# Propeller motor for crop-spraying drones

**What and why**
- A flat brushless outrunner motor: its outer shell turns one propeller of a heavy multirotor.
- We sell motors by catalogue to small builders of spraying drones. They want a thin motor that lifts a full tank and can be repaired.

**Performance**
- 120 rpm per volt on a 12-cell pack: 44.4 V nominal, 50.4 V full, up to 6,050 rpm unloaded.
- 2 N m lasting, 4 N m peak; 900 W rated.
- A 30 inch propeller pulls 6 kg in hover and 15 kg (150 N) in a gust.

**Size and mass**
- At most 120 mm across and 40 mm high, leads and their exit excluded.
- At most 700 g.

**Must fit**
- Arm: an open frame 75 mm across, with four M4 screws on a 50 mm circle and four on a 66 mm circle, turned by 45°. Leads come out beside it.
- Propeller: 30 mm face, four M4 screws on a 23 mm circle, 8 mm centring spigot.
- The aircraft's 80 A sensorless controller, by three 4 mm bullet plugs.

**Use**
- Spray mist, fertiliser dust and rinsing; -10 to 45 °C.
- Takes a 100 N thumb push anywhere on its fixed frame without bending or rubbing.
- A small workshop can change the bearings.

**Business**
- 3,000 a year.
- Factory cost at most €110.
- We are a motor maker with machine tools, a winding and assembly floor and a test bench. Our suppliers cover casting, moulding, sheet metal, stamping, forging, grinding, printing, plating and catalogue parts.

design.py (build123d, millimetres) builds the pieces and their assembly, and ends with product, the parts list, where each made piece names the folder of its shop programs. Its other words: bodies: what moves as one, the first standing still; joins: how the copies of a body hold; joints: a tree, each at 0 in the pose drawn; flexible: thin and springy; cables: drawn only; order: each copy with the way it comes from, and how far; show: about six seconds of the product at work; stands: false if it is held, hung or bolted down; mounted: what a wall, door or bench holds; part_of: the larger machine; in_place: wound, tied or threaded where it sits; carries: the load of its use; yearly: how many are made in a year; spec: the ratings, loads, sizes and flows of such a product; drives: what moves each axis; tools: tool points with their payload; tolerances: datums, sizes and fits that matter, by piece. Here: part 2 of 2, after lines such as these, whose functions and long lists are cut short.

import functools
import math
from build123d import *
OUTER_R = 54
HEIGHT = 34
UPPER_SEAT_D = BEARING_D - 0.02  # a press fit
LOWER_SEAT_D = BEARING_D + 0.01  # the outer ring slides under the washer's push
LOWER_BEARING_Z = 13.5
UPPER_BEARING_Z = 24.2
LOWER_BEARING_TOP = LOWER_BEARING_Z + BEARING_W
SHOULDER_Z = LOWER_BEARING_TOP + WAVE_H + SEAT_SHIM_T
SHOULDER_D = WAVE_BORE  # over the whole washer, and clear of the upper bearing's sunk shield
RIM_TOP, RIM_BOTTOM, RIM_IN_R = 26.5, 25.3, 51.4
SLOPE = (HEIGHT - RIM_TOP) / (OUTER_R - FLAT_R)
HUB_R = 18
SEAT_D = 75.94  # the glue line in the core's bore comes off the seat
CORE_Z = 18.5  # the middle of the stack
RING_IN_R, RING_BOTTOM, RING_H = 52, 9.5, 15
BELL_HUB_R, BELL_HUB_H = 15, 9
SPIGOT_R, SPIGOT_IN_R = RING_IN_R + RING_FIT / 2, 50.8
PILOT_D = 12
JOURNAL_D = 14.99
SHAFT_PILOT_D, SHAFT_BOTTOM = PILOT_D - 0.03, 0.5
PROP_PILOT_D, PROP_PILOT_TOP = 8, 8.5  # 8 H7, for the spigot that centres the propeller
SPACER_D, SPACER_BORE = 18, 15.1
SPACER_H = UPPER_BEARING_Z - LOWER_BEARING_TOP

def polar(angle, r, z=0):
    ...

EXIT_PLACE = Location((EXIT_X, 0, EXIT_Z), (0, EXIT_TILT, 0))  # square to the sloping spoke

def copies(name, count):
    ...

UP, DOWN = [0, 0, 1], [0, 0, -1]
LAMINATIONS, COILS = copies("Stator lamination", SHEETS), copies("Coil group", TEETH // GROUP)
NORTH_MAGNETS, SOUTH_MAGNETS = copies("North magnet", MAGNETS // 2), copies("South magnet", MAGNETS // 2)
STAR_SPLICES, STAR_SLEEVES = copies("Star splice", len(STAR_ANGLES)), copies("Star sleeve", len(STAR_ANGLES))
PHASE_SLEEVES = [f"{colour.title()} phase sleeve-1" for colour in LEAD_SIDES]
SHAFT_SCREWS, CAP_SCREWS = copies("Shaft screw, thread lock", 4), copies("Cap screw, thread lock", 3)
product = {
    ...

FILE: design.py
    "order": [
        {"put": ["Base-1"]},
        {"put": ["Grommet-1"], "from": list(Plane(EXIT_PLACE).z_dir), "travel": 10},
        # The loose stator is connected, and tested for resistance, surge and 500 V to the core, before it goes onto the base
        {"group": "wound stator", "steps": [
            {"put": [LAMINATIONS[0]]},
            *[{"put": [sheet], "from": UP, "travel": 5} for sheet in LAMINATIONS[1:]],
            {"put": ["Core insulation-1"], "in_place": "poured"},  # onto the bonded and deburred stack, and cured at 180 C
            {"put": COILS, "in_place": "wound"},  # through the slot mouths, each group without a break
            {"put": STAR_SPLICES, "in_place": "threaded"},  # over three stripped finishes each, and soldered
            {"put": STAR_SLEEVES, "in_place": "threaded"},
            {"put": ["Winding varnish-1"], "in_place": "poured"},  # with the bore and the lead ends masked
            {"put": ["Joint sleeve-1"], "in_place": "threaded"},
            *[{"put": [sleeve], "in_place": "threaded"} for sleeve in PHASE_SLEEVES],  # each over the four starts of its phase
        ]},
        {"put": ["@wound stator"], "from": DOWN, "travel": 20},  # its three leads go ahead, through the grommet
        {"put": ["Sealant-1"], "in_place": "poured"},
        {"put": ["Lead sleeve-1"], "in_place": "threaded"},
        {"put": ["Sealant bead-1"], "in_place": "poured"},
        {"put": copies("Bullet plug", 3), "from": [1, 0.6, 0.3], "travel": 15},
        {"put": copies("Plug sleeve", 3), "in_place": "threaded"},
        {"put": ["Bearing outer ring-2", "Bearing inner ring-2"], "from": UP, "travel": 14},
        # The base is turned over, and stays so until the rotor is in
        {"put": ["Spacer-1"], "from": DOWN, "travel": 14},
        {"put": ["Seat shim-1"], "from": DOWN, "travel": 12},
        {"put": ["Wave spring washer-1"], "from": DOWN, "travel": 12},
        {"put": ["Bearing outer ring-1", "Bearing inner ring-1"], "from": DOWN, "travel": 12},
        {"group": "rotor", "steps": [
            {"put": ["Rotor bell-1"]},
            {"put": ["Magnet ring-1"], "from": UP, "travel": 10},
            {"put": NORTH_MAGNETS, "from": UP, "travel": 14},  # into every second seat
            {"put": SOUTH_MAGNETS, "from": UP, "travel": 14},  # a pole tester checks them before the glue sets
            {"put": ["Shaft-1"], "from": UP, "travel": 26},
            {"put": SHAFT_SCREWS, "from": DOWN, "travel": 14},
            {"put": copies("Balancing putty", 3), "in_place": "poured"},  # dabbed on where the balancing machine says
            {"put": ["Shim-1"], "from": UP, "travel": 20},
        ]},
        {"put": ["@rotor"], "from": DOWN, "travel": 25},
        {"put": ["Cap-1"], "from": UP, "travel": 8},
        {"put": CAP_SCREWS, "from": UP, "travel": 12},
    ],
    "show": [{"move": {"rotor": 180}, "seconds": 1.5}, {"move": {"rotor": 1260}, "seconds": 3, "steady": True}, {"move": {"rotor": 1440}, "seconds": 1.5}],
    "tolerances": {
        "Base": {"general": "ISO 2768-mK", "datums": [[HUB_R + 2, 0, HEIGHT], [UPPER_SEAT_D / 2, 0, UPPER_BEARING_Z + 3]],
                 "features": [*[{"at": [d / 2, 0, z + 3], "size": "JS6", "position": 0.02, "ra": 0.8} for d, z in ((LOWER_SEAT_D, LOWER_BEARING_Z), (UPPER_SEAT_D, UPPER_BEARING_Z))],
                              {"at": [0, SEAT_D / 2, CORE_Z], "size": "js7", "position": 0.03},
                              *[{"at": [SHOULDER_D / 2 + 0.5, 0, z], "place": 0.02} for z in (SHOULDER_Z, UPPER_BEARING_Z)]]},
        "Rotor bell": {"general": "ISO 2768-mK", "datums": [[PILOT_D / 2 + 2, 0, BELL_HUB_H], [PILOT_D / 2, 0, BELL_HUB_H / 2]],
                       "features": [{"at": [PILOT_D / 2, 0, BELL_HUB_H / 2], "size": "H7", "ra": 0.8},
                                    {"at": [SPIGOT_R, 0, RING_BOTTOM + 2], "size": "js6", "position": 0.03},
                                    {"at": [PILOT_D / 2 + 2, 0, 0], "place": 0.02}]},  # the propeller face
        "Magnet ring": {"general": "ISO 2768-mK", "datums": [[RING_IN_R + 1, 0, 0], [RING_IN_R, 0, RING_H / 2]],
                        "features": [{"at": [RING_IN_R, 0, RING_H / 2], "size": "JS6"}]},
        "Shaft": {"general": "ISO 2768-mK", "datums": [[PILOT_D / 2 + 2, 0, BELL_HUB_H], [JOURNAL_D / 2, 0, LOWER_BEARING_TOP]],
                  "features": [{"at": [JOURNAL_D / 2, 0, LOWER_BEARING_TOP], "size": "js5", "ra": 0.4},
                               {"at": [SHAFT_PILOT_D / 2, 0, BELL_HUB_H / 2], "size": "js6", "position": 0.02, "ra": 0.4},
                               {"at": [PROP_PILOT_D / 2, 0, BELL_HUB_H / 2], "size": "H7", "position": 0.02, "ra": 0.8}]},
        "Spacer": {"general": "ISO 2768-mK", "datums": [[SPACER_D / 2 - 0.5, 0, 0], [SPACER_BORE / 2, 0, SPACER_H / 2]],
                   "features": [{"at": [SPACER_D / 2 - 0.5, 0, SPACER_H], "place": 0.01}]},
    },
    # A 30 inch propeller pulls the bell away from the base with 6 kg in hover, 12 kg at peak torque and 15 kg in a gust.
    "tools": [{"on": "Rotor bell-1", "at": [0, 0, 0], "payload_kg": 15}],
    "carries": [{"on": ["Rotor bell-1"], "newtons": 150, "way": DOWN}],
    "spec": {"grams": 525, "volts": 44.4, "watts": 900, "rpm": 6050,
             "mates": [["Base-1", "PCD 50"], ["Base-1", "PCD 66"], ["Rotor bell-1", "PCD 23"]],
             "loads": [{"joint": "rotor", "newton_metres": 4},
                       {"on": "Base-1", "newtons": 100, "way": DOWN, "at": list(polar(157.5, OUTER_R - 1, RIM_TOP + SLOPE))}]},  # a thumb on the rim, between two spokes
}
